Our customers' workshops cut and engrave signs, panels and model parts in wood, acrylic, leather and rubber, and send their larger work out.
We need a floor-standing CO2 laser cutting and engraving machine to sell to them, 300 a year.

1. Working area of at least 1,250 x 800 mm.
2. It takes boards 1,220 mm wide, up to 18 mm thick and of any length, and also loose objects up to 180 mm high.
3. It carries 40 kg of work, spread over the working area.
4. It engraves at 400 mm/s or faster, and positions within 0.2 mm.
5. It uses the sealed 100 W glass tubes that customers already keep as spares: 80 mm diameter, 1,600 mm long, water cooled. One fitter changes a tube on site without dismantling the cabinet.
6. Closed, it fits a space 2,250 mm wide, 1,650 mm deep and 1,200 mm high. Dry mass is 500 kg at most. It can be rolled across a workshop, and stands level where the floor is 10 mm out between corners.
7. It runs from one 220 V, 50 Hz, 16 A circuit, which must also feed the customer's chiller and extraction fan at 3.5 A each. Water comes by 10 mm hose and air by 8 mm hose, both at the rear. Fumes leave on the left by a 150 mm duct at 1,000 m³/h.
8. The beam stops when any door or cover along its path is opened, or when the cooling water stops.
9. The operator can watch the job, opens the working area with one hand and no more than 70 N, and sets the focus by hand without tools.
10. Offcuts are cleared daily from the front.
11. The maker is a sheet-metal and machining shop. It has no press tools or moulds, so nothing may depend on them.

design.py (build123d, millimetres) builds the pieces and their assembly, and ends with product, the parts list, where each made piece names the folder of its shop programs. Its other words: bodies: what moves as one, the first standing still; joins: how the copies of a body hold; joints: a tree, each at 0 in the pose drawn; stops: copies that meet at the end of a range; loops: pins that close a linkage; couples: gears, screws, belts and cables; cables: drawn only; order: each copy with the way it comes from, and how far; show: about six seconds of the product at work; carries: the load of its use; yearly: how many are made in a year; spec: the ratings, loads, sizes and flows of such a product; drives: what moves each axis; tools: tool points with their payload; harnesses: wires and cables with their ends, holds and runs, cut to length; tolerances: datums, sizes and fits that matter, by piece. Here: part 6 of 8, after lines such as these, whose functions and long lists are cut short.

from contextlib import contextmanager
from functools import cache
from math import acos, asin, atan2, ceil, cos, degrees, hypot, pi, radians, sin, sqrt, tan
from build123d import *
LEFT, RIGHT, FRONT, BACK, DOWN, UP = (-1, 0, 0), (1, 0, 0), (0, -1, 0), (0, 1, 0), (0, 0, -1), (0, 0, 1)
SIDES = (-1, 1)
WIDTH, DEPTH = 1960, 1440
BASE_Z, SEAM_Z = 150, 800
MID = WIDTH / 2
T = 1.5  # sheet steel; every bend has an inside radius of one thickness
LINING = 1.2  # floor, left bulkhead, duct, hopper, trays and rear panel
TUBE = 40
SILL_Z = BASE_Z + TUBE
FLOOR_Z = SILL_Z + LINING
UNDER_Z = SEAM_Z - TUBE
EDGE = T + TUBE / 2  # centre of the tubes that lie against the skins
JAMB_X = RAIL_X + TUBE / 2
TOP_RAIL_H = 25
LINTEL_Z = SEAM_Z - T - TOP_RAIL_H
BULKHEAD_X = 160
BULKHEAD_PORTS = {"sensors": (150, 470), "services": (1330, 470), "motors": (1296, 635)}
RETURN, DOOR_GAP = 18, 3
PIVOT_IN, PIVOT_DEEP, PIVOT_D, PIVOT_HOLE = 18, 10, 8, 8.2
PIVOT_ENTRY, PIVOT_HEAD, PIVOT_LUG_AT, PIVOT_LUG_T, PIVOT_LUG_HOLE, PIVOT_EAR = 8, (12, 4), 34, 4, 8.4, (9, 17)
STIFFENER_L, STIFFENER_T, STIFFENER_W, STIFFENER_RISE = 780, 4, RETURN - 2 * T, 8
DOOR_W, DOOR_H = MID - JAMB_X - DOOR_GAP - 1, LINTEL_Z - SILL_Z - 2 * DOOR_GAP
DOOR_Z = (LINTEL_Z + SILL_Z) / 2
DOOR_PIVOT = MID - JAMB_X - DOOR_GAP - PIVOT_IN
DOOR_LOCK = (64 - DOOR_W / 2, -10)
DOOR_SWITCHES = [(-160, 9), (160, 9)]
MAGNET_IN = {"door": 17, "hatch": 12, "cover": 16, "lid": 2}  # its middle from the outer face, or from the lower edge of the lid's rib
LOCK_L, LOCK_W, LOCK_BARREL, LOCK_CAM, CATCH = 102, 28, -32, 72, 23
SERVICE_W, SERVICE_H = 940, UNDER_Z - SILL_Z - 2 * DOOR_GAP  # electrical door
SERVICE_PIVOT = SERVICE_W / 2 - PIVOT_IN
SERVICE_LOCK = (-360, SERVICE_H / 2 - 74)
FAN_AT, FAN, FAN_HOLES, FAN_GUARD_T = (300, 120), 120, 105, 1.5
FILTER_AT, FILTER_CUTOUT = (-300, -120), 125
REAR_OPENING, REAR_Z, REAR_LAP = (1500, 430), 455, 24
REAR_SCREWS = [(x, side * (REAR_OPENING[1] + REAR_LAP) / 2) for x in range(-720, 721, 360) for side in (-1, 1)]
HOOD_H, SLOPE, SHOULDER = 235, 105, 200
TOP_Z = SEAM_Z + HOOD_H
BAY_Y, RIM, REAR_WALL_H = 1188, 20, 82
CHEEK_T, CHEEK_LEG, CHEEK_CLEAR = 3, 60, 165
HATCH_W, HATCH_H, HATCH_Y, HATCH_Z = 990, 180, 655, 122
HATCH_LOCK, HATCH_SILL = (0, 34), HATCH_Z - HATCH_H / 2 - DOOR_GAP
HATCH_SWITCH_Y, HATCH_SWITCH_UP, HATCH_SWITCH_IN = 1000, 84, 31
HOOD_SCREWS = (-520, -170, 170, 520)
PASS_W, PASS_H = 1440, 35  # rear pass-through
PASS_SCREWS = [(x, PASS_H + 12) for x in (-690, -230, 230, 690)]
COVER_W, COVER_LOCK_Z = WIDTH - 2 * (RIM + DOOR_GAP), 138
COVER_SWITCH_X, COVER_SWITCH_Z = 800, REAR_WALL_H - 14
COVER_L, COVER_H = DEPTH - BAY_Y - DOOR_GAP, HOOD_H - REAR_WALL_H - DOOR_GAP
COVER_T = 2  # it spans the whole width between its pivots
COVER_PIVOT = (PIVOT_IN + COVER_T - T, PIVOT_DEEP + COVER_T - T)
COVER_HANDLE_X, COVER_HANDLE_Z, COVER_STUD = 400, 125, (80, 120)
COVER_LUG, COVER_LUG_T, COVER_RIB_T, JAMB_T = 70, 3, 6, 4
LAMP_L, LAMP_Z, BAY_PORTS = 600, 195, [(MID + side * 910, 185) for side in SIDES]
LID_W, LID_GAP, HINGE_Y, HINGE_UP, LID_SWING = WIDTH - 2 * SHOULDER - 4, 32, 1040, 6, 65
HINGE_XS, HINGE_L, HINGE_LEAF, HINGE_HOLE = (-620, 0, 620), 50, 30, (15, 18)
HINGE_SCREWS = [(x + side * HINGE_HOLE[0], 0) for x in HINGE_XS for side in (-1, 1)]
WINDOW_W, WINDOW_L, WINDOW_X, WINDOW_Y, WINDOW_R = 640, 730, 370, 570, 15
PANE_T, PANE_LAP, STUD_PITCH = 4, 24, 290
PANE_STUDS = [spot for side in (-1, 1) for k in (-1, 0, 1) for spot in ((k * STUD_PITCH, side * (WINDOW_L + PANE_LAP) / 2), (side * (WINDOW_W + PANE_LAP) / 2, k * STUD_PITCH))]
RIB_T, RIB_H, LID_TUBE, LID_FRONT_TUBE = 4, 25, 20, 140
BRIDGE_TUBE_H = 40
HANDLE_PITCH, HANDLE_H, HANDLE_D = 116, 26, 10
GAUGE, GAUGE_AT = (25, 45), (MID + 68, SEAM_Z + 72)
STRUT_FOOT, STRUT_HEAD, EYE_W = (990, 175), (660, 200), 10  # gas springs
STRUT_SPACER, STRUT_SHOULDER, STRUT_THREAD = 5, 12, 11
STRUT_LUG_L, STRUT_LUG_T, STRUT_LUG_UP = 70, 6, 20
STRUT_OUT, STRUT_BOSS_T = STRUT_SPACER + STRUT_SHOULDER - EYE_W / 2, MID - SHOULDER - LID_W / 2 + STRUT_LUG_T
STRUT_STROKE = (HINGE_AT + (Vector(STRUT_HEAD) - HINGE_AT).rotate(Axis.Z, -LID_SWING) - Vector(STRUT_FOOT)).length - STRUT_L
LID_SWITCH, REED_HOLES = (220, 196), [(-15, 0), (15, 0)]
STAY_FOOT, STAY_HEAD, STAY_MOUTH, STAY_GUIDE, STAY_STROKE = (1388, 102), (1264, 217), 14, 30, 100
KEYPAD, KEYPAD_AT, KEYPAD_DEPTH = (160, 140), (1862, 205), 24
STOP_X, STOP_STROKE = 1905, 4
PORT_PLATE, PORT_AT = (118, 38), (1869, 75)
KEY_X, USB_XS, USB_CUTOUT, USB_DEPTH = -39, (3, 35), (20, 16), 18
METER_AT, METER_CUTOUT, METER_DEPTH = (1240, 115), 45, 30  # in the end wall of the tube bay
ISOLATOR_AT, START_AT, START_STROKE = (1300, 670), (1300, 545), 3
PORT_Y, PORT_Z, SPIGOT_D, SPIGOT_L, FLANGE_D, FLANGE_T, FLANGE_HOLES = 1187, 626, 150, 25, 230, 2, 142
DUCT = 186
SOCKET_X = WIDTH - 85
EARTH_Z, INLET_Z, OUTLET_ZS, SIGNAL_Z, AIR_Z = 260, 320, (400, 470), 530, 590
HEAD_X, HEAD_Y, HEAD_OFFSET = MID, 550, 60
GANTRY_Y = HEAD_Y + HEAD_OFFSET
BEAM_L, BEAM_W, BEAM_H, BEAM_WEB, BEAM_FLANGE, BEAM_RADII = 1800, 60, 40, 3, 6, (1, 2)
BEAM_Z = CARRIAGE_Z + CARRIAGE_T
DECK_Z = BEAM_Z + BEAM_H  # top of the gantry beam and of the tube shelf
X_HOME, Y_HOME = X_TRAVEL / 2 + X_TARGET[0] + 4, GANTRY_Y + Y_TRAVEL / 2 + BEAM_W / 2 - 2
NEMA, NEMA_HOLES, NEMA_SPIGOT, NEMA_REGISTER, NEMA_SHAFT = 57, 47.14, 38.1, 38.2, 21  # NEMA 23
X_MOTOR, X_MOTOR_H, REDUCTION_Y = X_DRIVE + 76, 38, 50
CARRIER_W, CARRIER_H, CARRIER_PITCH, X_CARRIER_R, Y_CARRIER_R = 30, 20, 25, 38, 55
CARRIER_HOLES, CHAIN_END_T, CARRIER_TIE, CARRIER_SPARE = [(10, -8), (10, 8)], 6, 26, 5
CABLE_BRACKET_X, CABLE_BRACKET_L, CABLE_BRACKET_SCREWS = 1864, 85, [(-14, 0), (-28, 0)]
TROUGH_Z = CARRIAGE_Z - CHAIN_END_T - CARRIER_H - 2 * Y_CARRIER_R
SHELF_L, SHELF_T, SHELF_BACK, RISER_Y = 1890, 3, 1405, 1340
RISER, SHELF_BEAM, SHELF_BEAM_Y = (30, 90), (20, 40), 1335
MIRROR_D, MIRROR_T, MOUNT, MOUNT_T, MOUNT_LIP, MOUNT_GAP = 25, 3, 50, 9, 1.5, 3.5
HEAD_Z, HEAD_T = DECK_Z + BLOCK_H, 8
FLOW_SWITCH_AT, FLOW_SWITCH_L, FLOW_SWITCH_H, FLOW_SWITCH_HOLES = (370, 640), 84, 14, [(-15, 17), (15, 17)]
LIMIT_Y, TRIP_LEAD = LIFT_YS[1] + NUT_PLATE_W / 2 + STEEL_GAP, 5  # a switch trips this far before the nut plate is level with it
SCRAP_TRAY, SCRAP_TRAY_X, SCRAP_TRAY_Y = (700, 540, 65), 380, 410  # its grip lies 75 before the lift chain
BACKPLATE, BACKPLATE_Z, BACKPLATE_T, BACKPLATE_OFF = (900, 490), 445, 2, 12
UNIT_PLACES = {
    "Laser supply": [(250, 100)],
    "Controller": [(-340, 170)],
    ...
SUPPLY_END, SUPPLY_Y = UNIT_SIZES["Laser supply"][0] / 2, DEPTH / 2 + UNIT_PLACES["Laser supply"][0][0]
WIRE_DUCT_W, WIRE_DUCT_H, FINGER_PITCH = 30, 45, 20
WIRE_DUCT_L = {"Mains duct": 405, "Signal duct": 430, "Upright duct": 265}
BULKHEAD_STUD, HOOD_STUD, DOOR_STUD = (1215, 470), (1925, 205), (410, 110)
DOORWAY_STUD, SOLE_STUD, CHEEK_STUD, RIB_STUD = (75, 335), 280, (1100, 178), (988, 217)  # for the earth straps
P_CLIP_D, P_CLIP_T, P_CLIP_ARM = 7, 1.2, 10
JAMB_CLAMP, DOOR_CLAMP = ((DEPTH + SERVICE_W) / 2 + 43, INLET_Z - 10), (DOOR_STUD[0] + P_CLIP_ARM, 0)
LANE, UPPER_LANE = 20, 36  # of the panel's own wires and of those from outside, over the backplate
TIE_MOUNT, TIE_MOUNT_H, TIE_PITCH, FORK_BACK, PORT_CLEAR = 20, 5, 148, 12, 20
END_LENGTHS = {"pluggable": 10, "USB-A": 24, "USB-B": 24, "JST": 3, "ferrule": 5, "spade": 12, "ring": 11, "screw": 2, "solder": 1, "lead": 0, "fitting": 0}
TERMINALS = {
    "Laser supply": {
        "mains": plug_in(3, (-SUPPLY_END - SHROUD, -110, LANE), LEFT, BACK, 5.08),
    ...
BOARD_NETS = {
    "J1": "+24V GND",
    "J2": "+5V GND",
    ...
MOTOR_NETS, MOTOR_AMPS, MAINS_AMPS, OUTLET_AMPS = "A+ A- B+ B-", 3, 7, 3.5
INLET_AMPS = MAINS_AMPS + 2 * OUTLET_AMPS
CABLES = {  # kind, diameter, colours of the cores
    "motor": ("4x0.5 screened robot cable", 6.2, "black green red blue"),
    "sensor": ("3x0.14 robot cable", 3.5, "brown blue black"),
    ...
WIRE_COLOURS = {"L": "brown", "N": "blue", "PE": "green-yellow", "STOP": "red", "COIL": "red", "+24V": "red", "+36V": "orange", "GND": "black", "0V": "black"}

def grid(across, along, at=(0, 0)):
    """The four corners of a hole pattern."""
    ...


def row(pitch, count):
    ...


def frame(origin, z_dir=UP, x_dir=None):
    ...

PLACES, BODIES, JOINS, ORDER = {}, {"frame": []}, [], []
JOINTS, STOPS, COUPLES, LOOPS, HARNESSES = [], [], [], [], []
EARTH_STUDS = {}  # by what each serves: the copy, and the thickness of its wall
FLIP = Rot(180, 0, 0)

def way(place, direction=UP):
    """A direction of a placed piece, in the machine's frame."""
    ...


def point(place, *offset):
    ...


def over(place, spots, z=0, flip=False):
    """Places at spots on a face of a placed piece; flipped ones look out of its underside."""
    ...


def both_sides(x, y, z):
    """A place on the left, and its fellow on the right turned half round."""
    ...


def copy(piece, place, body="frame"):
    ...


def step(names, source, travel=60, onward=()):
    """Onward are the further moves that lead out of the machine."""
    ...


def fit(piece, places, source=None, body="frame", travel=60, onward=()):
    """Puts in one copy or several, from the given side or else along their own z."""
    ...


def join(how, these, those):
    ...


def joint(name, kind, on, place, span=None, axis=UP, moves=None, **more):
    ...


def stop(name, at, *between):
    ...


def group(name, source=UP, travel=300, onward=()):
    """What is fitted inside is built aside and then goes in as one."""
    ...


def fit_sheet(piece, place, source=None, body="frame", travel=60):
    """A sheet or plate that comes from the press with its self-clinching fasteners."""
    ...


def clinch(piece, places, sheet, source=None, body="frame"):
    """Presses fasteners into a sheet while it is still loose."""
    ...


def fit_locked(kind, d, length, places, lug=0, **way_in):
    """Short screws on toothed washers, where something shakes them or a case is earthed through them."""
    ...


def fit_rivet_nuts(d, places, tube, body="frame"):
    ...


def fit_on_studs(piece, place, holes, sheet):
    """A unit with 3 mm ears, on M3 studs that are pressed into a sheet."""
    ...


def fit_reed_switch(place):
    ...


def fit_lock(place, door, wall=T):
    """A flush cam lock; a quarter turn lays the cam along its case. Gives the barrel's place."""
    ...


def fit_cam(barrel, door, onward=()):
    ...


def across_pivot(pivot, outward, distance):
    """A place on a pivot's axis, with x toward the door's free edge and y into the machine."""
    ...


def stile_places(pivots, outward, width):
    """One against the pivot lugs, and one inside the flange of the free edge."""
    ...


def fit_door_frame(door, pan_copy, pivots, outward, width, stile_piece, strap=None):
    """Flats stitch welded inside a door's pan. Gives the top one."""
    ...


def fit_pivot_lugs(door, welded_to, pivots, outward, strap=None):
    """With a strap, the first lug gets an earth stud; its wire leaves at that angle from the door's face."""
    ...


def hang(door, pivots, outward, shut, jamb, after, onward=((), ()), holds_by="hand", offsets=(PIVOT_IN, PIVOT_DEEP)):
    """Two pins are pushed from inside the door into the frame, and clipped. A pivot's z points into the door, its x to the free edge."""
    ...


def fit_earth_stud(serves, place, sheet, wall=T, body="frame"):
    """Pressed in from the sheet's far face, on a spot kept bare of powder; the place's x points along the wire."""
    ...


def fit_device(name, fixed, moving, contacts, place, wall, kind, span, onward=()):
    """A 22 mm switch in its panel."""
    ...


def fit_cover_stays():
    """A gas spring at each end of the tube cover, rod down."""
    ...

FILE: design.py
def build_hood():
    hood, cheek_x = Pos(0, 0, SEAM_Z), SHOULDER - CHEEK_T / 2
    hatches = [frame((0, HATCH_Y, SEAM_Z + HATCH_Z), LEFT, FRONT), frame((WIDTH, HATCH_Y, SEAM_Z + HATCH_Z), RIGHT, BACK)]
    hatch_pivots = [[hatch * frame((side * (HATCH_W / 2 + DOOR_GAP), PIVOT_IN - HATCH_H / 2, -PIVOT_DEEP), (-side, 0, 0), BACK) for side in (rear, -rear)] for rear, hatch in zip(SIDES, hatches)]
    hatch_switches = [hatch * Pos(side * (HATCH_SWITCH_Y - HATCH_Y), HATCH_SWITCH_UP, -HATCH_SWITCH_IN) for side, hatch in zip(SIDES, hatches)]
    cover_pivots = [frame((MID + side * (MID - RIM), DEPTH - COVER_L + COVER_PIVOT[0], TOP_Z - COVER_PIVOT[1]), (-side, 0, 0), BACK) for side in SIDES]
    with group("hood"):
        bulkhead = fit_sheet("Bay bulkhead", hood * Pos(MID, BAY_Y))
        cheeks = [fit("Cheek", hood * Pos(cheek_x, 0), FRONT), fit_sheet("Cheek", hood * Pos(WIDTH - cheek_x, 0), FRONT)]
        tube = fit("Bridge tube", Pos(MID, HINGE_Y + HINGE_HOLE[1], TOP_Z - T - BRIDGE_TUBE_H / 2))
        fit_rivet_nuts(5, over(place_of(tube), HINGE_SCREWS, BRIDGE_TUBE_H / 2), tube)
        bridge = fit("Hinge bridge", Pos(MID, HINGE_Y, TOP_Z))
        join("weld", cheeks, [bulkhead, tube, bridge])
        join("weld", bridge, [bulkhead, tube])
        shoulders = [fit("Left shoulder", hood, travel=300), fit("Right shoulder", hood * Pos(WIDTH, 0), travel=300)]
        rear = fit_sheet("Hood rear wall", hood * Pos(MID, DEPTH), BACK)
        join("weld", shoulders, [bulkhead, rear])
        join("weld", fit("Stay lug", [hood * Pos(MID + side * (COVER_W - COVER_RIB_T) / 2, *STAY_FOOT) for side in SIDES], FRONT), rear)
        lugs = fit("Cover lug", [Pos(x, BAY_Y, TOP_Z - T - COVER_LUG / 2) * Rot(0, 180 * (x > MID), 0) for x in (RIM, WIDTH - RIM)], DOWN)
        fit_earth_stud("tube cover frame", hood * frame((COVER_STUD[0], BAY_Y, COVER_STUD[1]), BACK, UP), bulkhead)
        brackets = fit("Switch bracket", hatch_switches, DOWN)
        join("weld", fit("Tie rail", Pos(BAY_PORTS[1][0], 0, TOP_Z - T), DOWN), shoulders[1])
        keepers = fit("Keeper", [hatch * Pos(LOCK_BARREL, HOOD_H - T - HATCH_Z) for hatch in hatches], DOWN)
        bosses = fit("Strut boss", [strut_seat(side, STRUT_FOOT) for side in SIDES])
        rests = fit("Lid rest", both_sides(SHOULDER, LID_FRONT_TUBE, TOP_Z - T - RIB_H - 3))
        walls = [fit("Left hood side", hood, LEFT), fit("Right hood side", hood * Pos(WIDTH - T, 0), RIGHT)]
        soles = [fit_sheet("Hood sole", place, DOWN) for place in both_sides(EDGE, DEPTH / 2, SEAM_Z)]
        for k, (name, x) in enumerate((("left hatch", EDGE), ("right hatch", WIDTH - EDGE))):
            jambs = fit("Hatch jamb", [across_pivot(pivot, way(hatches[k]), -JAMB_T / 2) for pivot in hatch_pivots[k]], way(hatches[k], DOWN))
            join("weld", shoulders[k], [cheeks[k], walls[k], lugs[k], keepers[k], brackets[k], *jambs])
            join("weld", lugs[k], bulkhead)
            join("weld", cheeks[k], [bosses[k], rests[k]])
            join("weld", walls[k], [bulkhead, soles[k], lugs[k], *jambs])
            join("weld", soles[k], jambs)
            fit_earth_stud(f"{name} frame", frame((x, DEPTH / 2 + SOLE_STUD, SEAM_Z + 3), UP, BACK), soles[k], 3)
        fit_earth_stud("lid frame", hood * frame((WIDTH - SHOULDER, *CHEEK_STUD), LEFT, FRONT), cheeks[1], CHEEK_T)
        clinch("Clinch nut M4", over(rear_face(MID, SEAM_Z), PASS_SCREWS, -T, True), rear)

        # Lamp, interlocks and controls
        lamp = frame((MID, BAY_Y - T, SEAM_Z + LAMP_Z), FRONT, RIGHT)
        fit_on_studs("Work lamp", lamp, [(side * (LAMP_L / 2 - 6), 0) for side in SIDES], bulkhead)
        fit_reed_switch(frame((WIDTH - SHOULDER, LID_SWITCH[0], SEAM_Z + LID_SWITCH[1]), LEFT, FRONT))
        fit_on_studs("Reed switch", frame((MID + COVER_SWITCH_X, DEPTH - T, SEAM_Z + COVER_SWITCH_Z), FRONT, RIGHT), REED_HOLES, rear)
        for place in hatch_switches:
            fit_reed_switch(place)
        join("snap", fit("Keypad", Pos(*KEYPAD_AT, TOP_Z)), shoulders[1])
        join("snap", fit("Milliammeter", frame((WIDTH, METER_AT[0], SEAM_Z + METER_AT[1]), RIGHT, BACK)), walls[1])
        fit("Stop legend", slope_face(STOP_X))
        fit_device("emergency stop", "Stop collar", "Stop button", "Stop contact", slope_face(STOP_X) * Pos(0, 0, T), 2 * T, "slide", (0, STOP_STROKE))
        ports = frame((PORT_AT[0], 0, SEAM_Z + PORT_AT[1]), FRONT, RIGHT)
        fascia = fit("Port plate", ports)
        join("glue", fascia, shoulders[1])
        fit_device("laser key", "Key collar", "Key barrel", "Contact block", ports * Pos(KEY_X, 0, T), 2 * T, "hinge", (0, 90))
        join("snap", fit("USB socket", over(ports, [(x, 0) for x in USB_XS], T)), fascia)
        wall = frame((0, BAY_Y - T, SEAM_Z), FRONT, RIGHT)
        join("snap", fit("Cable bushing", over(wall, BAY_PORTS), travel=20), bulkhead)
        fit_earth_stud("hood", wall * Pos(*HOOD_STUD) * Rot(0, 0, -90), bulkhead)
        loom, cathode = wire_hood(), wire_cathode()

        # Tube cover
        cover = Pos(MID, DEPTH, TOP_Z)
        pads = fit("Rubber pad", over(cover, [(x, -10) for x in row(600, 3)], REAR_WALL_H - HOOD_H, True), UP)
        join("glue", pads, rear)
        with group("tube cover"):
            skin = fit("Tube cover", cover, body="tube cover")
            for side in SIDES:
                join("weld", fit("Cover rib", cover * Pos(side * (COVER_W - COVER_RIB_T) / 2, 0), (side, 0, 0), "tube cover"), skin)
            fit_pivot_lugs("tube cover", skin, cover_pivots, UP, strap=60)
            join("glue", fit("Switch magnet", over(cover, [(COVER_SWITCH_X, -MAGNET_IN["cover"])], -COVER_H, True), body="tube cover"), skin)
            barrel = fit_lock(rear_face(MID, SEAM_Z + COVER_LOCK_Z) * Rot(0, 0, 180), "tube cover", COVER_T)
            for handle in (rear_face(MID + side * COVER_HANDLE_X, SEAM_Z + COVER_HANDLE_Z) for side in SIDES):
                fit("Cover handle", handle, body="tube cover")
                fit_locked("Cap screw", 5, 8, over(handle, [(x, 0) for x in row(HANDLE_PITCH, 2)], -COVER_T, True), body="tube cover", travel=20)
        hang("tube cover", cover_pivots, UP, (skin, pads[1]), (skin, bridge), {"tube cover lock": 90}, [[(-side * 20, 0, 0), (0, 30, 0), (0, 0, -300)] for side in SIDES], ["Cover stay rod-1", "Cover stay tube-1"], COVER_PIVOT)
        fit_cover_stays()
        earth_strap("tube cover", (COVER_STUD[0] - 16, BAY_Y + 62, TOP_Z - 62), (COVER_STUD[0] - 6, BAY_Y + 52, TOP_Z - 88), (COVER_STUD[0], BAY_Y + 20, TOP_Z - 80))
        fit_cam(barrel, "tube cover", [(0, -60, 0), (0, 0, -200)])
    for side, sole in zip(SIDES, soles):
        for y in HOOD_SCREWS:
            fit("Cap screw M5x16", Pos(0, y, 3) * place_of(sole), travel=20, onward=[(-side * 12, 0, 0), (0, -y, 0), (0, 0, 120), (side * 100, 0, 0)])
    connect_hood(loom)
    connect_tube(*cathode)

    # Side hatches
    for side, name, place, pivots, keeper, wall in zip(SIDES, ("left hatch", "right hatch"), hatches, hatch_pivots, keepers, walls):
        with group(name, way(place)):
            hatch = fit("Hatch", place, body=name)
            join("weld", fit("Door stile", stile_places(pivots, way(place), HATCH_H)[1], way(place, DOWN), name), hatch)
            fit_pivot_lugs(name, hatch, pivots, way(place), strap=180)
            magnet = place * frame((side * (HATCH_SWITCH_Y - HATCH_Y), HATCH_H / 2 - T, -MAGNET_IN["hatch"]), FRONT, RIGHT)
            join("glue", fit("Switch magnet", magnet, body=name), hatch)
            barrel = fit_lock(place * Pos(*HATCH_LOCK), name)
        hang(name, pivots, way(place), (hatch, keeper), (hatch, wall), {f"{name} lock": 90},
             [[(-side * 25, 0, 0), (0, 0, 70), (-side * 300, 0, 0), Vector(way(pivot)) * 150, (0, 0, 250)] for pivot in pivots])
        earth_strap(name, point(pivots[0], -30, side * 22, 30), point(pivots[0], -42, side * 22, 70))
        fit_cam(barrel, name, [(0, 200, 0), (0, 0, -72), (-side * 300, 0, 0), (0, 0, 250)])
    fit("Pass-through cover", hood * Pos(MID, DEPTH), BACK)
    fit_locked("Button screw", 4, 8, over(rear_face(MID, SEAM_Z), PASS_SCREWS, T))


def build_lid():
    lid, under = Pos(MID, 0, SEAM_Z), Pos(MID, 0, TOP_Z - T)
    hinge_tube_y = HINGE_Y - HINGE_HOLE[1]
    pads = fit("Rubber pad", [place * FLIP for place in both_sides(SHOULDER + 6, LID_FRONT_TUBE, TOP_Z - T - RIB_H - 3)], UP)
    for number, rest in enumerate(pads, 1):
        join("glue", rest, f"Lid rest-{number}")

    # Gas springs, rod down
    for side, name in zip(SIDES, ("left", "right")):
        foot, head = strut_seat(side, STRUT_FOOT), strut_seat(side, STRUT_HEAD)
        strut = frame(point(foot, 0, 0, STRUT_OUT), head.position - foot.position, RIGHT)
        fit("Strut spacer", foot)
        fit("Pivot washer", foot * Pos(0, 0, STRUT_SPACER))
        spring = step([copy("Gas spring rod", strut, f"{name} strut rod"), copy("Gas spring tube", strut, f"{name} strut tube")], way(foot))
        fit("Strut pin", foot * Pos(0, 0, STRUT_SPACER))
        joint(f"{name} strut rod", "hinge", "frame", strut, axis=RIGHT)
        joint(f"{name} strut tube", "slide", f"{name} strut rod", strut, (0, round(STRUT_STROKE, 2)))
        LOOPS.append({"between": [f"{name} strut tube", "lid"], "at": point(head, 0, 0, STRUT_OUT), "axis": RIGHT})

    with group("lid"):
        skin = fit("Lid skin", lid, body="lid")
        panes = over(under, [(side * WINDOW_X, WINDOW_Y) for side in SIDES])
        join("press", fit("Window stud", [place for pane in panes for place in over(pane, PANE_STUDS, T, True)], UP, "lid"), skin)
        baffle = fit("Lid baffle", lid, BACK, "lid")
        tubes = [fit("Lid front tube", under * Pos(0, LID_FRONT_TUBE, -LID_TUBE / 2), DOWN, "lid")]
        with group("lid hinge tube", DOWN):
            tubes.append(fit("Lid hinge tube", under * Pos(0, hinge_tube_y, -LID_TUBE / 2), body="lid"))
            fit_rivet_nuts(5, over(under * Pos(0, hinge_tube_y), HINGE_SCREWS), tubes[1], "lid")
        middle = fit("Lid middle tube", under * Pos(0, (LID_FRONT_TUBE + hinge_tube_y) / 2, -LID_TUBE / 2), DOWN, "lid")
        ribs = [(fit_sheet if side > 0 else fit)("Lid rib", lid * Pos(side * (LID_W - RIB_T) / 2, 0), (side, 0, 0), "lid") for side in SIDES]
        join("weld", tubes, [skin, middle, *ribs])
        join("weld", [middle, baffle, *ribs], skin)
        join("weld", baffle, ribs)
        for side, rib in zip(SIDES, ribs):
            join("weld", fit("Strut lug", lid * Pos(side * (LID_W - STRUT_LUG_T) / 2, *STRUT_HEAD), DOWN, "lid"), rib)
        fit_earth_stud("lid", place_of(ribs[1]) * frame((-RIB_T / 2, *RIB_STUD), LEFT, (0, 2, -1)), ribs[1], RIB_T, "lid")
        fit("Window", panes, DOWN, "lid")
        edges = [Rot(0, 0, turn) * Pos(0, ((WINDOW_W if turn % 180 else WINDOW_L) + PANE_LAP) / 2, -PANE_T) for turn in range(0, 360, 90)]
        fit("Window retainer", [pane * edge for pane in panes for edge in edges], DOWN, "lid")
        fit("Lock nut M4", [place for pane in panes for place in over(pane, PANE_STUDS, -PANE_T - T, True)], body="lid")
        fit("Lid handle", slope_face(MID), body="lid")
        fit_locked("Cap screw", 5, 8, over(slope_face(MID), [(x, 0) for x in row(HANDLE_PITCH, 2)], -T, True), body="lid", travel=20)
        join("glue", fit("Switch magnet", frame((MID + LID_W / 2 - RIB_T, LID_SWITCH[0], TOP_Z - T - RIB_H + MAGNET_IN["lid"]), LEFT, FRONT), body="lid"), ribs[1])
    hinges = [Pos(MID + x, HINGE_Y, TOP_Z + HINGE_UP) for x in HINGE_XS]
    for hinge in hinges:
        step([copy("Hinge fixed leaf", hinge), copy("Hinge lid leaf", hinge, "lid")], UP)
    for side, body in zip(SIDES, ("lid", "frame")):
        fit("Countersunk screw M5x20", over(hinges[1] * Pos(0, side * HINGE_HOLE[1]), HINGE_SCREWS, -0.5), body=body)
    for side in SIDES:
        through_gap = [(-side * 60, 0, 0), (0, -300, 0), (0, 0, LID_GAP / 2 - STRUT_HEAD[1]), (0, -420, 0)]
        head = strut_seat(side, STRUT_HEAD)
        fit("Strut spacer", head, FRONT, "lid", 25, through_gap)
        fit("Pivot washer", head * Pos(0, 0, STRUT_SPACER), FRONT, "lid", 25, through_gap)
        fit("Strut pin", head * Pos(0, 0, STRUT_SPACER), None, "lid", 25, through_gap)
    earth_strap("lid", (WIDTH - SHOULDER - 10, HINGE_Y + 5, SEAM_Z + 140))
    joint("lid", "hinge", "frame", hinges[1], (0, LID_SWING), LEFT, holds_by=spring)
    stop("lid", 0, ribs[0], pads[0])
    stop("lid", LID_SWING, *spring)

    eye = frame((GAUGE_AT[0], -0.5, GAUGE_AT[1]), FRONT, RIGHT)
    fit("Focus gauge", eye, body="focus gauge")
    joint("focus gauge", "hinge", "lid", eye, slack=True)


def door_pivots(x, y, top, free_edge):
    return [frame((x, y, SILL_Z), UP, free_edge), frame((x, y, top), DOWN, free_edge)]


def build_front_doors():
    for place in over(Pos(MID, EDGE), DOOR_SWITCHES, LINTEL_Z, True):
        fit_reed_switch(place)
    magnets = [Pos(MID + x, MAGNET_IN["door"], LINTEL_Z - DOOR_GAP - T - STIFFENER_T) * FLIP for x, _ in DOOR_SWITCHES]
    for number, (side, name) in enumerate(zip(SIDES, ("left tray", "right tray")), 1):
        place = Pos(MID + side * SCRAP_TRAY_X, SCRAP_TRAY_Y, FLOOR_Z)
        tray = fit("Scrap tray", place * FLIP, FRONT, name, 750)
        joint(name, "slide", "frame", place, (0, 500), FRONT, comes_out=True, lifts_off=True, after={"right door lock": 90, "right door": 100, "left door": 100})
        stop(name, 0, tray, f"Tray guide-{2 * number}")

    left, right = (frame((MID + side * (DOOR_W / 2 + 1), 0, DOOR_Z), FRONT, RIGHT) for side in SIDES)
    left_pivots, right_pivots = (door_pivots(MID + side * DOOR_PIVOT, PIVOT_DEEP, LINTEL_Z, (-side, 0, 0)) for side in SIDES)
    from_above = [[(0, 50, 0), (0, 0, 750)]] * 2
    with group("left door", FRONT):
        door = fit("Left door", left, body="left door")
        top = fit_door_frame("left door", door, left_pivots, FRONT, DOOR_W, "Door stile", strap=170)
        tongue = fit("Door tongue", left * Pos(DOOR_W / 2 + 1, 100, -RETURN), BACK, "left door")
        join("weld", tongue, door)
        join("glue", fit("Switch magnet", magnets[0], body="left door"), top)
    hang("left door", left_pivots, FRONT, (tongue, "Mullion-1"), (door, "Front skin-1"), {"right door lock": 90, "right door": 90}, from_above)
    with group("right door", FRONT):
        door = fit("Right door", right, body="right door")
        top = fit_door_frame("right door", door, right_pivots, FRONT, DOOR_W, "Door stile", strap=170)
        join("glue", fit("Switch magnet", magnets[1], body="right door"), top)
        barrel = fit_lock(right * Pos(*DOOR_LOCK) * Rot(0, 0, 90), "right door")
    hang("right door", right_pivots, FRONT, (door, tongue), (door, "Front skin-1"), {"right door lock": 90}, from_above)
    fit_cam(barrel, "right door", [(0, 0, 200), (0, 100, 0), (0, 0, 350)])
    for side, name, sheet, wall in ((-1, "left door", "Left bulkhead-1", LINING), (1, "right door", "Right bulkhead-1", T)):
        fit_earth_stud(f"{name} frame", frame((MID + side * (MID - BULKHEAD_X - wall), *DOORWAY_STUD), (-side, 0, 0), DOWN), sheet, wall)
        earth_strap(name, (MID + side * (DOOR_PIVOT + 16), 50, SILL_Z + 36), (MID + side * (DOOR_PIVOT + 16), DOORWAY_STUD[0] + 10, SILL_Z + 52))


def build_covers():
    for duct, length in WIRE_DUCT_L.items():
        for number, place in enumerate(PLACES[duct], 1):
            join("snap", fit(f"{duct} cover", place * Pos(0, 0, WIRE_DUCT_H), travel=120), f"{duct}-{number}")
    inlet, pivots = SERVICE_DOOR * Pos(*FILTER_AT), door_pivots(WIDTH - PIVOT_DEEP, DEPTH / 2 + SERVICE_PIVOT, UNDER_Z, FRONT)
    with group("electrical door", RIGHT):
        door = fit_sheet("Electrical door", SERVICE_DOOR, body="electrical door")
        fit_door_frame("electrical door", door, pivots, RIGHT, SERVICE_W, "Electrical door stile")
        fit("Fan", over(SERVICE_DOOR, [FAN_AT], -T, True), body="electrical door")
        fit("Button screw M4x35", over(SERVICE_DOOR, grid(FAN_HOLES, FAN_HOLES, FAN_AT)), body="electrical door")
        fit("Fan guard", over(SERVICE_DOOR, [FAN_AT], -T - 25, True), body="electrical door")
        fit("Lock nut M4", over(SERVICE_DOOR, grid(FAN_HOLES, FAN_HOLES, FAN_AT), -T - 25 - FAN_GUARD_T, True), body="electrical door")
        barrel = fit_lock(SERVICE_DOOR * Pos(*SERVICE_LOCK), "electrical door")
        fit_earth_stud("electrical door", SERVICE_DOOR * Pos(*DOOR_STUD, -T) * FLIP * Rot(0, 0, 90), door, body="electrical door")
        wire_door()
    PANEL.lay()

    def through_inlet(place):
        reach = inlet.position - place.position
        return [(0, 0, reach.Z), (-STIFFENER_W, 0, 0), (0, reach.Y, 0), (120, 0, 0)]

    hang("electrical door", pivots, RIGHT, (door, "Keeper-1"), (door, "Right skin-1"), {"electrical door lock": 90}, [through_inlet(pivot * Pos(0, 0, 2 * PIVOT_LUG_AT)) for pivot in pivots])
    fit_cam(barrel, "electrical door", through_inlet(barrel * Pos(0, LOCK_CAM / 2)))
    join("snap", fit("Inlet filter", inlet, body="electrical door"), door)

    fit("Rear panel", Pos(MID, DEPTH, REAR_Z), BACK)
    fit_locked("Button screw", 4, 8, over(rear_face(MID, REAR_Z), REAR_SCREWS, LINING))
    with group("exhaust port", LEFT):
        join("weld", fit("Port flange", PORT), fit("Port spigot", PORT * Pos(0, 0, FLANGE_T)))
    fit_locked("Button screw", 4, 8, over(PORT, grid(FLANGE_HOLES, FLANGE_HOLES), FLANGE_T))


# Wiring

WALLS = {  # where tie mounts stick: the copy, the way its face looks, and the face's place along that axis
    "bay": ("Right bulkhead-1", RIGHT, WIDTH - BULKHEAD_X),
    "cabinet": ("Right bulkhead-1", LEFT, WIDTH - BULKHEAD_X - T),
    "skin": ("Right skin-1", LEFT, WIDTH - T),
    "door": ("Electrical door-1", LEFT, WIDTH - T),
    "post": ("Post-8", FRONT, DEPTH - T - TUBE),
    "lintel": ("Lintel-1", BACK, T + TUBE),
    "roof": ("Chain trough-1", DOWN, TROUGH_Z - 2),
    "trough": ("Chain trough-1", UP, TROUGH_Z),
    "trough side": ("Chain trough-1", LEFT, WIDTH - T - TUBE - 2),
    "duct bottom": ("Duct back-1", DOWN, PORT_Z - DUCT / 2),
    "duct back": ("Duct back-1", BACK, PORT_Y + DUCT / 2),
    "shelf": ("Shelf beam-1", FRONT, SHELF_BEAM_Y - SHELF_BEAM[0] / 2),
    "backplate": ("Backplate-1", RIGHT, WIDTH - BULKHEAD_X + BACKPLATE_OFF + BACKPLATE_T - T),
    "supply front": ("Laser supply-1", FRONT, SUPPLY_Y - SUPPLY_END),
    "supply rear": ("Laser supply-1", BACK, SUPPLY_Y + SUPPLY_END),
    "beam": ("Gantry beam-1", FRONT, GANTRY_Y - BEAM_W / 2),
    "bracket": ("Cable bracket-1", RIGHT, CABLE_BRACKET_X),
    "bracket inside": ("Cable bracket-1", LEFT, CABLE_BRACKET_X - 2),
    "x motor": ("X motor case-1", RIGHT, X_MOTOR + NEMA / 2),
    "tray": ("Chain tray-1", UP, BEAM_Z),
    "head": ("Head plate-1", UP, HEAD_Z + HEAD_T),
    "head block": ("Head block-1", FRONT, HEAD_Y - MOUNT / 2),
    "shoulder": ("Right shoulder-1", DOWN, TOP_Z - T),
    "hood front": ("Right shoulder-1", BACK, T),
    "left shoulder": ("Left shoulder-1", DOWN, TOP_Z - T),
    "keypad": ("Keypad-1", DOWN, TOP_Z - KEYPAD_DEPTH),
    "cheek": ("Cheek-2", RIGHT, WIDTH - SHOULDER + CHEEK_T),
    "hood side": ("Right hood side-1", LEFT, WIDTH - T),
    "hood rear": ("Hood rear wall-1", FRONT, DEPTH - T),
    "lamp wall": ("Bay bulkhead-1", FRONT, BAY_Y - T),
    "tube wall": ("Bay bulkhead-1", BACK, BAY_Y),
}
WAYS_OUT = {  # from a wall to the open, as moves along one axis to a coordinate
    **dict.fromkeys(("skin", "post"), [("X", WIDTH - 26), ("Y", DEPTH / 2), ("X", WIDTH + 100)]),
    **dict.fromkeys(("duct back", "duct bottom"), [("Y", RISER_Y), ("Z", REAR_Z), ("X", MID), ("Y", DEPTH + 100)]),
    "shelf": [("Z", SEAM_Z), ("Y", RISER_Y), ("Z", REAR_Z), ("X", MID), ("Y", DEPTH + 100)],
    "cabinet": [("Z", REAR_Z), ("Y", RISER_Y), ("X", MID), ("Y", DEPTH + 100)],
    "trough side": [("Y", DEPTH / 2), ("Z", SEAM_Z + 25), ("X", WIDTH - 30), ("Z", SEAM_Z + HATCH_Z), ("X", WIDTH + 100)],
}


def place_of(name):
    piece, _, number = name.rpartition("-")
    return PLACES[piece][int(number) - 1]


def on_plate(u, v, w=LANE):
    return point(PLATE, u, v, w)


def on_wall(wall, spot, along, travel):
    """The spot gives the two coordinates in the wall. Returns the wall's copy, the place, and a piece's way in."""
    host, face, level = WALLS[wall]
    axis, body = [abs(c) for c in face].index(1), next(body for body, copies in BODIES.items() if host in copies)
    place = frame((*spot[:axis], level, *spot[axis:]), face, along)
    at, onward = dict(zip("XYZ", point(place, 0, 0, travel))), []
    for letter, coordinate in WAYS_OUT.get(wall, ()):
        onward.append([(coordinate - at[letter]) * (letter == other) for other in "XYZ"])
        at[letter] = coordinate
    return host, place, {"body": body, "travel": travel, "onward": onward}


class Harness:
    """A tree of runs between ends and holds, and the wires that find their way through it."""

    def __init__(self, name):
        self.entry = {"name": name, "ends": {}, "holds": {}, "runs": [], "wires": [], "cables": []}
        self.spots, self.loose = {}, []
        HARNESSES.append(self.entry)

    def note(self, kind, name, entry, at, direction):
        self.entry[kind][name], self.spots[name] = entry, (Vector(at), Vector(direction).normalized())
        self.loose.append(entry)
        return name

    def lay(self):
        """What has been noted since the last call is fitted at this step of the build."""
        for entry in self.loose if "after" in self.entry else [self.entry]:
            entry["after"] = ORDER[-1]["put"][-1]
        self.loose = []

    def end(self, name, on, socket="", wall=0, **more):
        fitting = TERMINALS[on.rpartition("-")[0]][socket]
        by, place = fitting["by"], place_of(on) * Pos(0, 0, wall) * fitting["place"]
        entry = {"board": on, "ref": socket} if socket in BOARD_NETS else {"on": on, "by": by, "at": point(place), "out": way(place), "row": way(place, RIGHT)}
        if by.startswith("pluggable"):
            entry.update(keyed="coding pins", fitted_in_place=True)
        elif fitting["pitch"]:
            entry.update(pins={str(k): point(place, x, 0, 0) for k, x in enumerate(row(fitting["pitch"], fitting["poles"]), 1)})
        return self.note("ends", name, {**entry, **more}, point(place, 0, 0, END_LENGTHS[by.split()[0]]), way(place))

    def earth(self, serves):
        stud, wall = EARTH_STUDS[serves]
        return self.end(f"{serves} earth", stud, wall=wall)

    def strip(self, name, at, along):
        """Where a cable's jacket ends."""
        return self.note("ends", name, {"by": "strip", "at": list(at), "along": list(along)}, at, along)

    def plug(self, socket):
        return self.end(socket, "Interlock board-1", socket)

    def hold(self, at, along, name=None, **more):
        """Without a tie it is a breakout."""
        name = name or f"{'tie' if more else 'fork'} {len(self.entry['holds']) + 1}"
        return self.note("holds", name, {"at": [round(c, 2) for c in at], "along": list(along), **more}, at, along)

    def tie(self, wall, spot, along, across=4, name=None):
        """A tie on a mount; across is the bundle's size."""
        host, place, way_in = on_wall(wall, spot, along, 2 * TIE_MOUNT_H)
        mount = fit("Tie mount", place, **way_in)
        join("glue", mount, host)
        return self.hold(point(place, 0, 0, TIE_MOUNT_H + across / 2), along, name, tie=mount)

    def clamp(self, wall, spot, along, name):
        """A P-clip on a pressed-in stud, where a bundle is bent to and fro."""
        host, place, way_in = on_wall(wall, spot, along, 12)
        clinch("Clamp stud", place * Pos(0, 0, -T), host, way(place, DOWN), way_in["body"])
        clamp = fit("Cable clamp", place, **way_in)
        fit("Lock nut M4", place * Pos(0, 0, 2 * P_CLIP_T), **way_in)
        return self.hold(point(place, 0, -P_CLIP_ARM, P_CLIP_D / 2 + P_CLIP_T), along, name, by=clamp)

    def ties(self, wall, first, last, across=4):
        run, axis = Vector(last) - Vector(first), [abs(c) for c in WALLS[wall][1]].index(1)
        count, along = ceil(run.length / TIE_PITCH), list(run.normalized())[:2]
        return [self.tie(wall, tuple(Vector(first) + run * k / count)[:2], (*along[:axis], 0, *along[axis:]), across) for k in range(count + 1)]

    def drag_chain(self, axis, travel, radius, across):
        """Gives the ties on the chain's fixed and moving brackets."""
        ends = [(f"{axis} drag chain-1", 3.5 + across / 2), (f"{axis} chain end-1", -2.5 - across / 2)]
        fixed, moving = (self.hold(point(place_of(end), CARRIER_TIE, 0, z), way(place_of(end), LEFT), tie=end) for end, z in ends)
        bend = radius + (CARRIER_H + ends[1][1] - ends[0][1]) / 2
        self.entry["runs"].append({"via": [fixed, round(travel / 2 + 2 * (CARRIER_SPARE + CARRIER_TIE) + pi * bend), moving], "chain": True})
        return fixed, moving

    def heading(self, name, toward):
        at, direction = self.spots[name]
        one_way = name in self.entry["ends"] and "along" not in self.entry["ends"][name]
        return direction if one_way or direction.dot(toward - at) > 0 else -direction

    def run(self, start, *stations, slack=0, **more):
        """Stations are ends, holds and points on the way; each stretch is as long as a fair curve through them."""
        via, points = [start], []
        for station in stations:
            if isinstance(station, str):
                curve = [self.spots[via[-1]][0], *map(Vector, points), self.spots[station][0]]
                tangents = self.heading(via[-1], curve[1]), -self.heading(station, curve[-2])
                length = 0 if "dressed" in more else ceil(round(Spline(*curve, tangents=tangents).length, 1)) + slack
                via, points = [*via, length, *points, station], []
            else:
                points.append([round(c, 1) for c in station])
        self.entry["runs"].append({"via": via, **more})

    def dress(self, *stations, **more):
        self.run(*stations, dressed=True, **more)

    def before(self, name, distance):
        """A point in front of an end, or along a hold."""
        at, direction = self.spots[name]
        return at + direction * distance

    def in_duct(self, duct, heading, lead_in, *branches):
        """Lays the trunk on along a duct, with a branch through the slot before each end. Gives the last breakout."""
        middle, heading = Vector(point(place_of(duct), 0, 0, LANE)), Vector(heading)
        for branch in branches:
            *bends, end = [branch] if isinstance(branch, str) else branch
            foot = middle + heading * heading.dot(Vector(bends[0] if bends else self.before(end, 0)) - middle)
            at = foot - heading * FORK_BACK
            if (at - self.spots[lead_in[0]][0]).length > 1:
                fork = self.hold(at, heading)
                self.dress(*lead_in, fork, **({"in": duct} if len(lead_in) == 1 else {}))
                lead_in = [fork]
            self.dress(*lead_in, foot, *bends, end)
        return lead_in[0]

    def wires(self, nets, start, end, mm2, amps, colours=""):
        """Single wires between neighbouring pins, from pin 1 or from the one named."""
        (start, _, first), (end, _, last) = start.partition("."), end.partition(".")
        for k, net in enumerate(nets.split()):
            colour = colours.split()[k] if colours else WIRE_COLOURS.get(net.rstrip("012345"), "white")
            self.entry["wires"].append([net, f"{start}.{int(first or 1) + k}", f"{end}.{int(last or 1) + k}", f"{mm2} mm2 {colour}", amps])

    def cable(self, sort, start, end, nets="", amps=0, first=1):
        kind, d, colours = CABLES[sort]
        cores = [[net, str(k + 1), str(k + first), colour, amps] for k, (net, colour) in enumerate(zip(nets.split(), colours.split()))]
        self.entry["cables"].append({"kind": kind, "d": d, "from": start, "to": end, **({"cores": cores} if cores else {"amps": amps} if amps else {})})

    def pairs(self, socket, **loads):
        """A two-core cable from each end to its two pins of one of the board's sockets; loads gives their amps."""
        for k, (end, amps) in enumerate(loads.items()):
            self.cable("pair", end, socket, " ".join(BOARD_NETS[socket].split()[2 * k:2 * k + 2]), amps, 2 * k + 1)

def wire_panel():
    """Mains in the two rear ducts, low voltage in the signal duct, and the supplies on the upright one between them."""
    panel, (upper, lower), signal = PANEL, (v for _, v in UNIT_PLACES["Mains duct"]), UNIT_PLACES["Signal duct"][0][1]
    mouth = UNIT_PLACES["Mains duct"][0][0] + WIRE_DUCT_L["Mains duct"] / 2 + 40

    # Up the rear post: frame earth, inlet, accessory sockets, start button and main switch
    low, middle, high = (panel.tie("post", (WIDTH - EDGE, z), UP, 10) for z in (INLET_Z + 38, sum(OUTLET_ZS) / 2, ISOLATOR_AT[1] - 90))
    x, y, _ = panel.before(middle, 0)
    button = panel.before(panel.end("start", "Contact block-1", "top"), 25)
    inlet, first, second, third = (panel.hold((x, y, z), UP) for z in (INLET_Z + FORK_BACK, *(z - FORK_BACK for z in (*OUTLET_ZS, button.Z))))
    panel.dress(inlet, low, first, middle, second, third, high)
    panel.dress(third, (x, y, button.Z), button, "start")
    for fork, name, on, z in ((inlet, "inlet", "Mains inlet-1", INLET_Z), (first, "outlet 1", "Accessory socket-1", OUTLET_ZS[0]), (second, "outlet 2", "Accessory socket-2", OUTLET_ZS[1])):
        panel.dress(fork, (x, y, z), (SOCKET_X, y - 15, z), panel.end(name, on))
    lug = panel.before(panel.earth("frame"), 45)
    panel.dress(inlet, (x, y, lug.Z), (lug.X, y, lug.Z), lug - (0, 6, 0), "frame earth")
    under, above = (panel.before(panel.end(f"switch {pole}", "Isolator body-1", side), 30) for pole, side in (("L", "top"), ("N", "bottom")))
    panel.dress(high, (x, y, under.Z), under, "switch L")
    panel.dress(high, (x, y, under.Z), under + (0, 40, 30), above + (0, 40, 0), above, "switch N")
    side = panel.tie("skin", (ISOLATOR_AT[0], OUTLET_ZS[0] - 28), BACK, 11)
    panel.dress(first, panel.before(first, -16), side)

    # Mains ducts
    units = [("filter", "Mains filter-1", ""), ("breaker", "Circuit breaker-1", ""), ("sockets", "Socket breaker-1", ""), ("contactor", "Contactor-1", ""),
             *((group, "Terminal strip-1", f"{group} ") for group in ("stop", "line", "feed", "loads")), ("earth", "Earth bar-1", "")]
    tops, bottoms = ([panel.end(f"{name} {side}", on, group + side) for name, on, group in units if (name, side) != ("stop", "top")] for side in ("top", "bottom"))
    fork = panel.in_duct("Mains duct-1", FRONT, [side, panel.before(side, -35), on_plate(mouth, upper)], *tops)
    tee = panel.hold(on_plate(WIRE_DUCT_W, upper), FRONT)
    panel.dress(fork, tee)
    for name, on, socket in (("laser", "Laser supply-1", "signal"), ("36 V", "Motor supply-1", "out"), ("24 V", "Control supply-1", "out")):
        panel.end(f"{name} mains", on, "mains")
        panel.end(name, on, socket)
    panel.dress(tee, on_plate(10, upper), on_plate(-8, upper - FINGER_PITCH / 2), "24 V mains")
    fork = panel.in_duct("Upright duct-1", DOWN, [tee, on_plate(0, upper)], "36 V", "36 V mains")
    fork = panel.in_duct("Mains duct-2", BACK, [fork, on_plate(0, lower)], *bottoms[::-1])
    jamb = panel.clamp("skin", JAMB_CLAMP, UP, "jamb")
    panel.dress(fork, on_plate(mouth, lower), panel.before(jamb, -75), jamb)

    # Signal duct
    drivers = []
    for number, axis in enumerate("xyz", 1):
        for socket, aside in (("power", (0, FINGER_PITCH, 0)), ("signal", (0, 0, -32))):
            crest = panel.before(panel.end(f"{axis} {socket}", f"Stepper driver-{number}", socket), 18)
            drivers.append([(on_plate(0, 0)[0], (crest + aside).Y, (crest + aside).Z), crest + aside, crest, f"{axis} {socket}"])
    outputs = {socket: panel.end(f"controller {socket}", "Controller-1", socket) for socket in ("x", "y", "z", "laser", "interlock", "power")}
    ends = sorted([*outputs.values(), *map(panel.plug, ("J1", "J3", "J4"))], key=lambda end: -panel.before(end, 0).Y)
    fork = panel.in_duct("Upright duct-1", UP, [tee, on_plate(0, upper)], "24 V", "laser mains", "laser")
    panel.in_duct("Signal duct-1", FRONT, [fork, on_plate(0, signal)], *drivers, *ends)
    panel.lay()

    for connection in (
        ("L", "inlet", "switch L", 2.5, INLET_AMPS), ("N", "inlet.2", "switch N", 2.5, INLET_AMPS),
        ("L1", "switch L.2", "breaker top", 1.5, MAINS_AMPS), ("N1", "switch N.2", "breaker top.2", 1.5, MAINS_AMPS),  # twin ferrules at the main switch
        ("L1", "switch L.2", "sockets top", 1.5, 2 * OUTLET_AMPS), ("N1", "switch N.2", "sockets top.2", 1.5, 2 * OUTLET_AMPS),
        ("L5 N5", "sockets bottom", "outlet 1", 1.5, 2 * OUTLET_AMPS), ("L5 N5", "outlet 1", "outlet 2", 1.5, OUTLET_AMPS),  # insulated piggyback receptacles
        ("L2 N2", "breaker bottom", "filter bottom", 1.5, MAINS_AMPS),
        ("L3 N3", "filter top", "line top.2", 1.5, MAINS_AMPS), ("L3", "line top", "contactor top.2", 1.5, MAINS_AMPS), ("N3", "line top.4", "contactor top.3", 1.5, MAINS_AMPS),
        ("STOP", "stop bottom.3", "contactor top", 1.0, 0.05), ("STOP", "contactor top", "start", 1.0, 0.05),
        ("COIL", "start.2", "contactor top.4", 1.0, 0.05), ("COIL", "contactor top.4", "contactor bottom", 1.0, 0.05),
        ("N3", "line bottom.3", "contactor bottom.4", 1.0, 0.05), ("L3", "line bottom.2", "stop bottom.2", 1.0, 0.05),
        ("L4 N4", "contactor bottom.2", "feed bottom", 1.5, MAINS_AMPS),
        ("L4 N4", "feed top", "laser mains", 1.5, 4.1), ("L4 N4", "loads bottom", "36 V mains", 1.0, 2), ("L4 N4", "loads top", "24 V mains", 1.0, 0.6),
        ("PE", "inlet.3", "earth top.5", 2.5, 0), ("PE", "earth top.4", "frame earth", 2.5, 0),
        ("PE", "earth top.3", "outlet 2.3", 1.5, 0), ("PE", "earth top.2", "outlet 1.3", 1.5, 0), ("PE", "earth top", "laser mains.3", 1.5, 0),
        ("PE", "earth bottom", "24 V mains.3", 1.5, 0), ("PE", "earth bottom.2", "36 V mains.3", 1.5, 0), ("PE", "earth bottom.3", "filter bottom.3", 1.5, 0),
        ("+24V GND", "24 V", "controller power", 0.5, 1), (BOARD_NETS["J1"], "24 V.3", "J1", 0.5, 0.7),
        (BOARD_NETS["J3"], "controller interlock", "J3", 0.25, 0.01), ("G", "J4", "laser.4", 0.25, 0.01), ("P", "J4.2", "laser.3", 0.25, 0.01),
        ("FIRE", "controller laser", "laser.2", 0.25, 0.01), ("G POWER", "controller laser.2", "laser.4", 0.25, 0.01),
    ):
        panel.wires(*connection)
    for k, axis in enumerate("xyz"):
        panel.wires("+36V 0V", f"36 V.{2 * k + 1}", f"{axis} power", 1.0, 2)
        panel.wires(f"+5V_{axis} STEP_{axis} DIR_{axis}".upper(), f"controller {axis}", f"{axis} signal", 0.25, 0.02)


def earth_strap(door, *loop):
    """From a door's own stud to the frame's, in a loop that allows for the whole swing."""
    strap = Harness(f"{door.capitalize()} earth")
    fixed, moving = strap.earth(f"{door} frame"), strap.earth(door)
    strap.run(moving, *loop, fixed)
    strap.wires("PE", fixed, moving, 2.5, 0)
    strap.lay()


def wire_door():
    """The fan's wires and the door's earth cross the pivot along its axis."""
    clamp = PANEL.clamp("door", point(SERVICE_DOOR, *DOOR_CLAMP, 0)[1:], UP, "door clamp")
    PANEL.run("jamb", point(SERVICE_DOOR, SERVICE_W / 2 - 10, -80, -44), clamp, slack=15, cover="spiral")
    PANEL.dress(clamp, PANEL.earth("electrical door"))
    PANEL.dress(clamp, PANEL.before(PANEL.end("fan", "Fan-1"), 35), "fan")
    PANEL.wires("L4 N4", "feed bottom.3", "fan", 1.0, 0.1)
    PANEL.wires("PE", "earth bottom.4", "electrical door earth", 1.5, 0)


def to_driver(loom, axis, at):
    """From the end of a motor cable's jacket, the cores go to the driver's plug and the twisted screen to its earthed case."""
    driver, nets = f"Stepper driver-{'xyz'.index(axis) + 1}", [axis.upper() + net for net in MOTOR_NETS.split()]
    jacket, plug, lug = loom.strip(f"{axis} jacket", at, FRONT), loom.end(f"{axis} driver", driver, "motor"), loom.end(f"{axis} screen", driver, "screen")
    loom.cable("motor", f"{axis} motor", jacket, " ".join(nets), MOTOR_AMPS)
    loom.dress(jacket, loom.before(jacket, 14), loom.before(plug, 20) + (0, 18, 12), loom.before(plug, 20), plug)
    loom.dress(jacket, loom.before(jacket, 14), loom.before(lug, 20) + (5, 0, 0), lug)
    loom.wires(" ".join(nets), jacket, plug, 0.5, MOTOR_AMPS, CABLES["motor"][2])
    loom.wires("PE", f"{jacket}.5", lug, 0.75, 0)
    return jacket


def wire_motors():
    """The Y and lift motors' cables meet behind the suction duct, and run under the bay's roof to their drivers."""
    loom, (y, z), lane = Harness("Motors"), BULKHEAD_PORTS["motors"], WIDTH - 58
    port, edge, level = loom.tie("duct back", (WIDTH - BULKHEAD_X - 22, z), RIGHT, 11), MID + PASS_W / 2, DECK_Z - 15
    shelf = [*loom.ties("shelf", (MID + 215, level), (edge - 42, level), 6.5), loom.tie("shelf", (edge, level - 22), (2, 0, -3), 6.5)]
    loom.run(loom.end("y motor", "Y motor case-1"), *shelf, loom.tie("duct back", (edge + 14, z + 73), DOWN, 6.5), port)
    under = [loom.tie("duct bottom", (MID, PORT_Y - 8), BACK, 6.5), loom.tie("duct bottom", (MID + 28, PORT_Y + 50), (1, 1, 0), 6.5)]
    behind = [loom.tie("duct back", (MID + 130, PORT_Z - 45), (1, 0, 1), 6.5), *loom.ties("duct back", (MID + 240, z), (MID + 660, z), 6.5)]
    loom.run(loom.end("z motor", "Lift motor case-1"), *under, (MID + 78, PORT_Y + DUCT / 2 + 3, PORT_Z - DUCT / 2 - 3), *behind, port)
    roof = [loom.tie("roof", (WIDTH - 117, y - 84), FRONT, 11), *loom.ties("roof", (lane, 1085), (lane, 700), 11)]
    loom.run(port, point(BAY_WALL, y - 4, z + 2, 5), *roof, to_driver(loom, "y", (lane + 4, 630, TROUGH_Z - 24)))
    loom.run(roof[-1], loom.tie("roof", (lane, 630), FRONT, 8), to_driver(loom, "z", (lane + 6, 580, TROUGH_Z - 18)))
    loom.lay()


def wire_sensors():
    """One bundle along the cabinet's side of the bulkhead gathers the base's switches, the chiller socket and the air valve."""
    loom, (front_y, z), (rear_y, _) = Harness("Sensors"), BULKHEAD_PORTS["sensors"], BULKHEAD_PORTS["services"]
    rear, front, inside = (loom.hold(point(BAY_WALL, y, z, side * PORT_CLEAR), RIGHT) for y, side in ((rear_y, 1), (front_y, -1), (front_y, 0.5)))
    loom.run(loom.end("chiller", "Signal socket-1"), loom.tie("bay", (rear_y + 45, z + 35), (0, -1, -1)), point(BAY_WALL, rear_y + 12, z + 5, 38), rear)
    loom.run(loom.end("valve", "Air valve-1", "coil"), rear)
    start, flow = loom.tie("cabinet", (rear_y - 90, z), FRONT, 6), loom.tie("cabinet", (PORT_Y - 90, z), FRONT, 7)
    trunk = loom.ties("cabinet", (LIMIT_Y + 70, z), (front_y + 90, z), 10)
    loom.run(rear, point(BAY_WALL, rear_y, z, -8), point(BAY_WALL, rear_y - 25, z, -28), start, flow, *trunk, point(BAY_WALL, front_y + 20, z, -38), front, inside)
    water, under = loom.tie("duct back", (FLOW_SWITCH_AT[0] + 40, PORT_Z - 60), (1, 0, -1)), loom.tie("duct bottom", (FLOW_SWITCH_AT[0] + 125, PORT_Y + 50), (1, -1, 0))
    loom.run(loom.end("flow", "Flow switch-1"), water, loom.before(water, 58), under, *loom.ties("duct bottom", (FLOW_SWITCH_AT[0] + 220, PORT_Y - 40), (WIDTH - BULKHEAD_X - 90, PORT_Y - 40)), flow)
    drop = loom.tie("cabinet", (LIMIT_Y + 110, PORT_Z - 30), DOWN, 6)
    loom.run(loom.end("y home", "Proximity switch-3"), loom.tie("cabinet", (Y_HOME - 25, UNDER_Z - 50), (0, -1, -2)), drop, trunk[0])
    loom.run(loom.end("upper limit", "Proximity switch-1"), loom.before("upper limit", 50) - (0, 0, 12), loom.tie("cabinet", (LIMIT_Y + 110, UNDER_Z - 85), DOWN), drop)
    loom.run(loom.end("lower limit", "Proximity switch-2"), loom.before("lower limit", 55) - (0, 0, 24), trunk[0])
    (left, right), level = (MID + x for x, _ in DOOR_SWITCHES), LINTEL_Z + TOP_RAIL_H / 2
    lintel = loom.ties("lintel", (right + 70, level), (WIDTH - JAMB_X - 70, level), 6)
    loom.run(loom.end("left_door", "Reed switch-1"), *loom.ties("lintel", (left + 70, level), (right - 40, level)), lintel[0])
    loom.run(loom.end("right_door", "Reed switch-2"), *lintel, *loom.ties("cabinet", (T + TUBE + 25, UNDER_Z - 50), (T + TUBE + 25, z + 60), 6), point(BAY_WALL, front_y - 18, z + 4, -36), front)

    up, down = loom.tie("bay", (front_y + 50, z + 70), UP, 8), loom.tie("bay", (front_y + 70, z - 100), (0, 1, -1), 9)
    loom.run(inside, up)
    for name in ("y home", "upper limit", "lower limit"):
        loom.run(up, loom.end(f"{name} input", "Controller-1", name))
        loom.cable("sensor", name, f"{name} input", f"+24V GND {name.upper().replace(' ', '_')}", 0.02)
    _, plug_y, under = loom.before(loom.plug("J6"), 40)
    loom.run(inside, down, loom.tie("backplate", (plug_y - 48, under), BACK, 9), "J6")
    loom.pairs("J6", valve=0.21, left_door=0.03, right_door=0.03, flow=0.03, chiller=0.03)
    loom.lay()
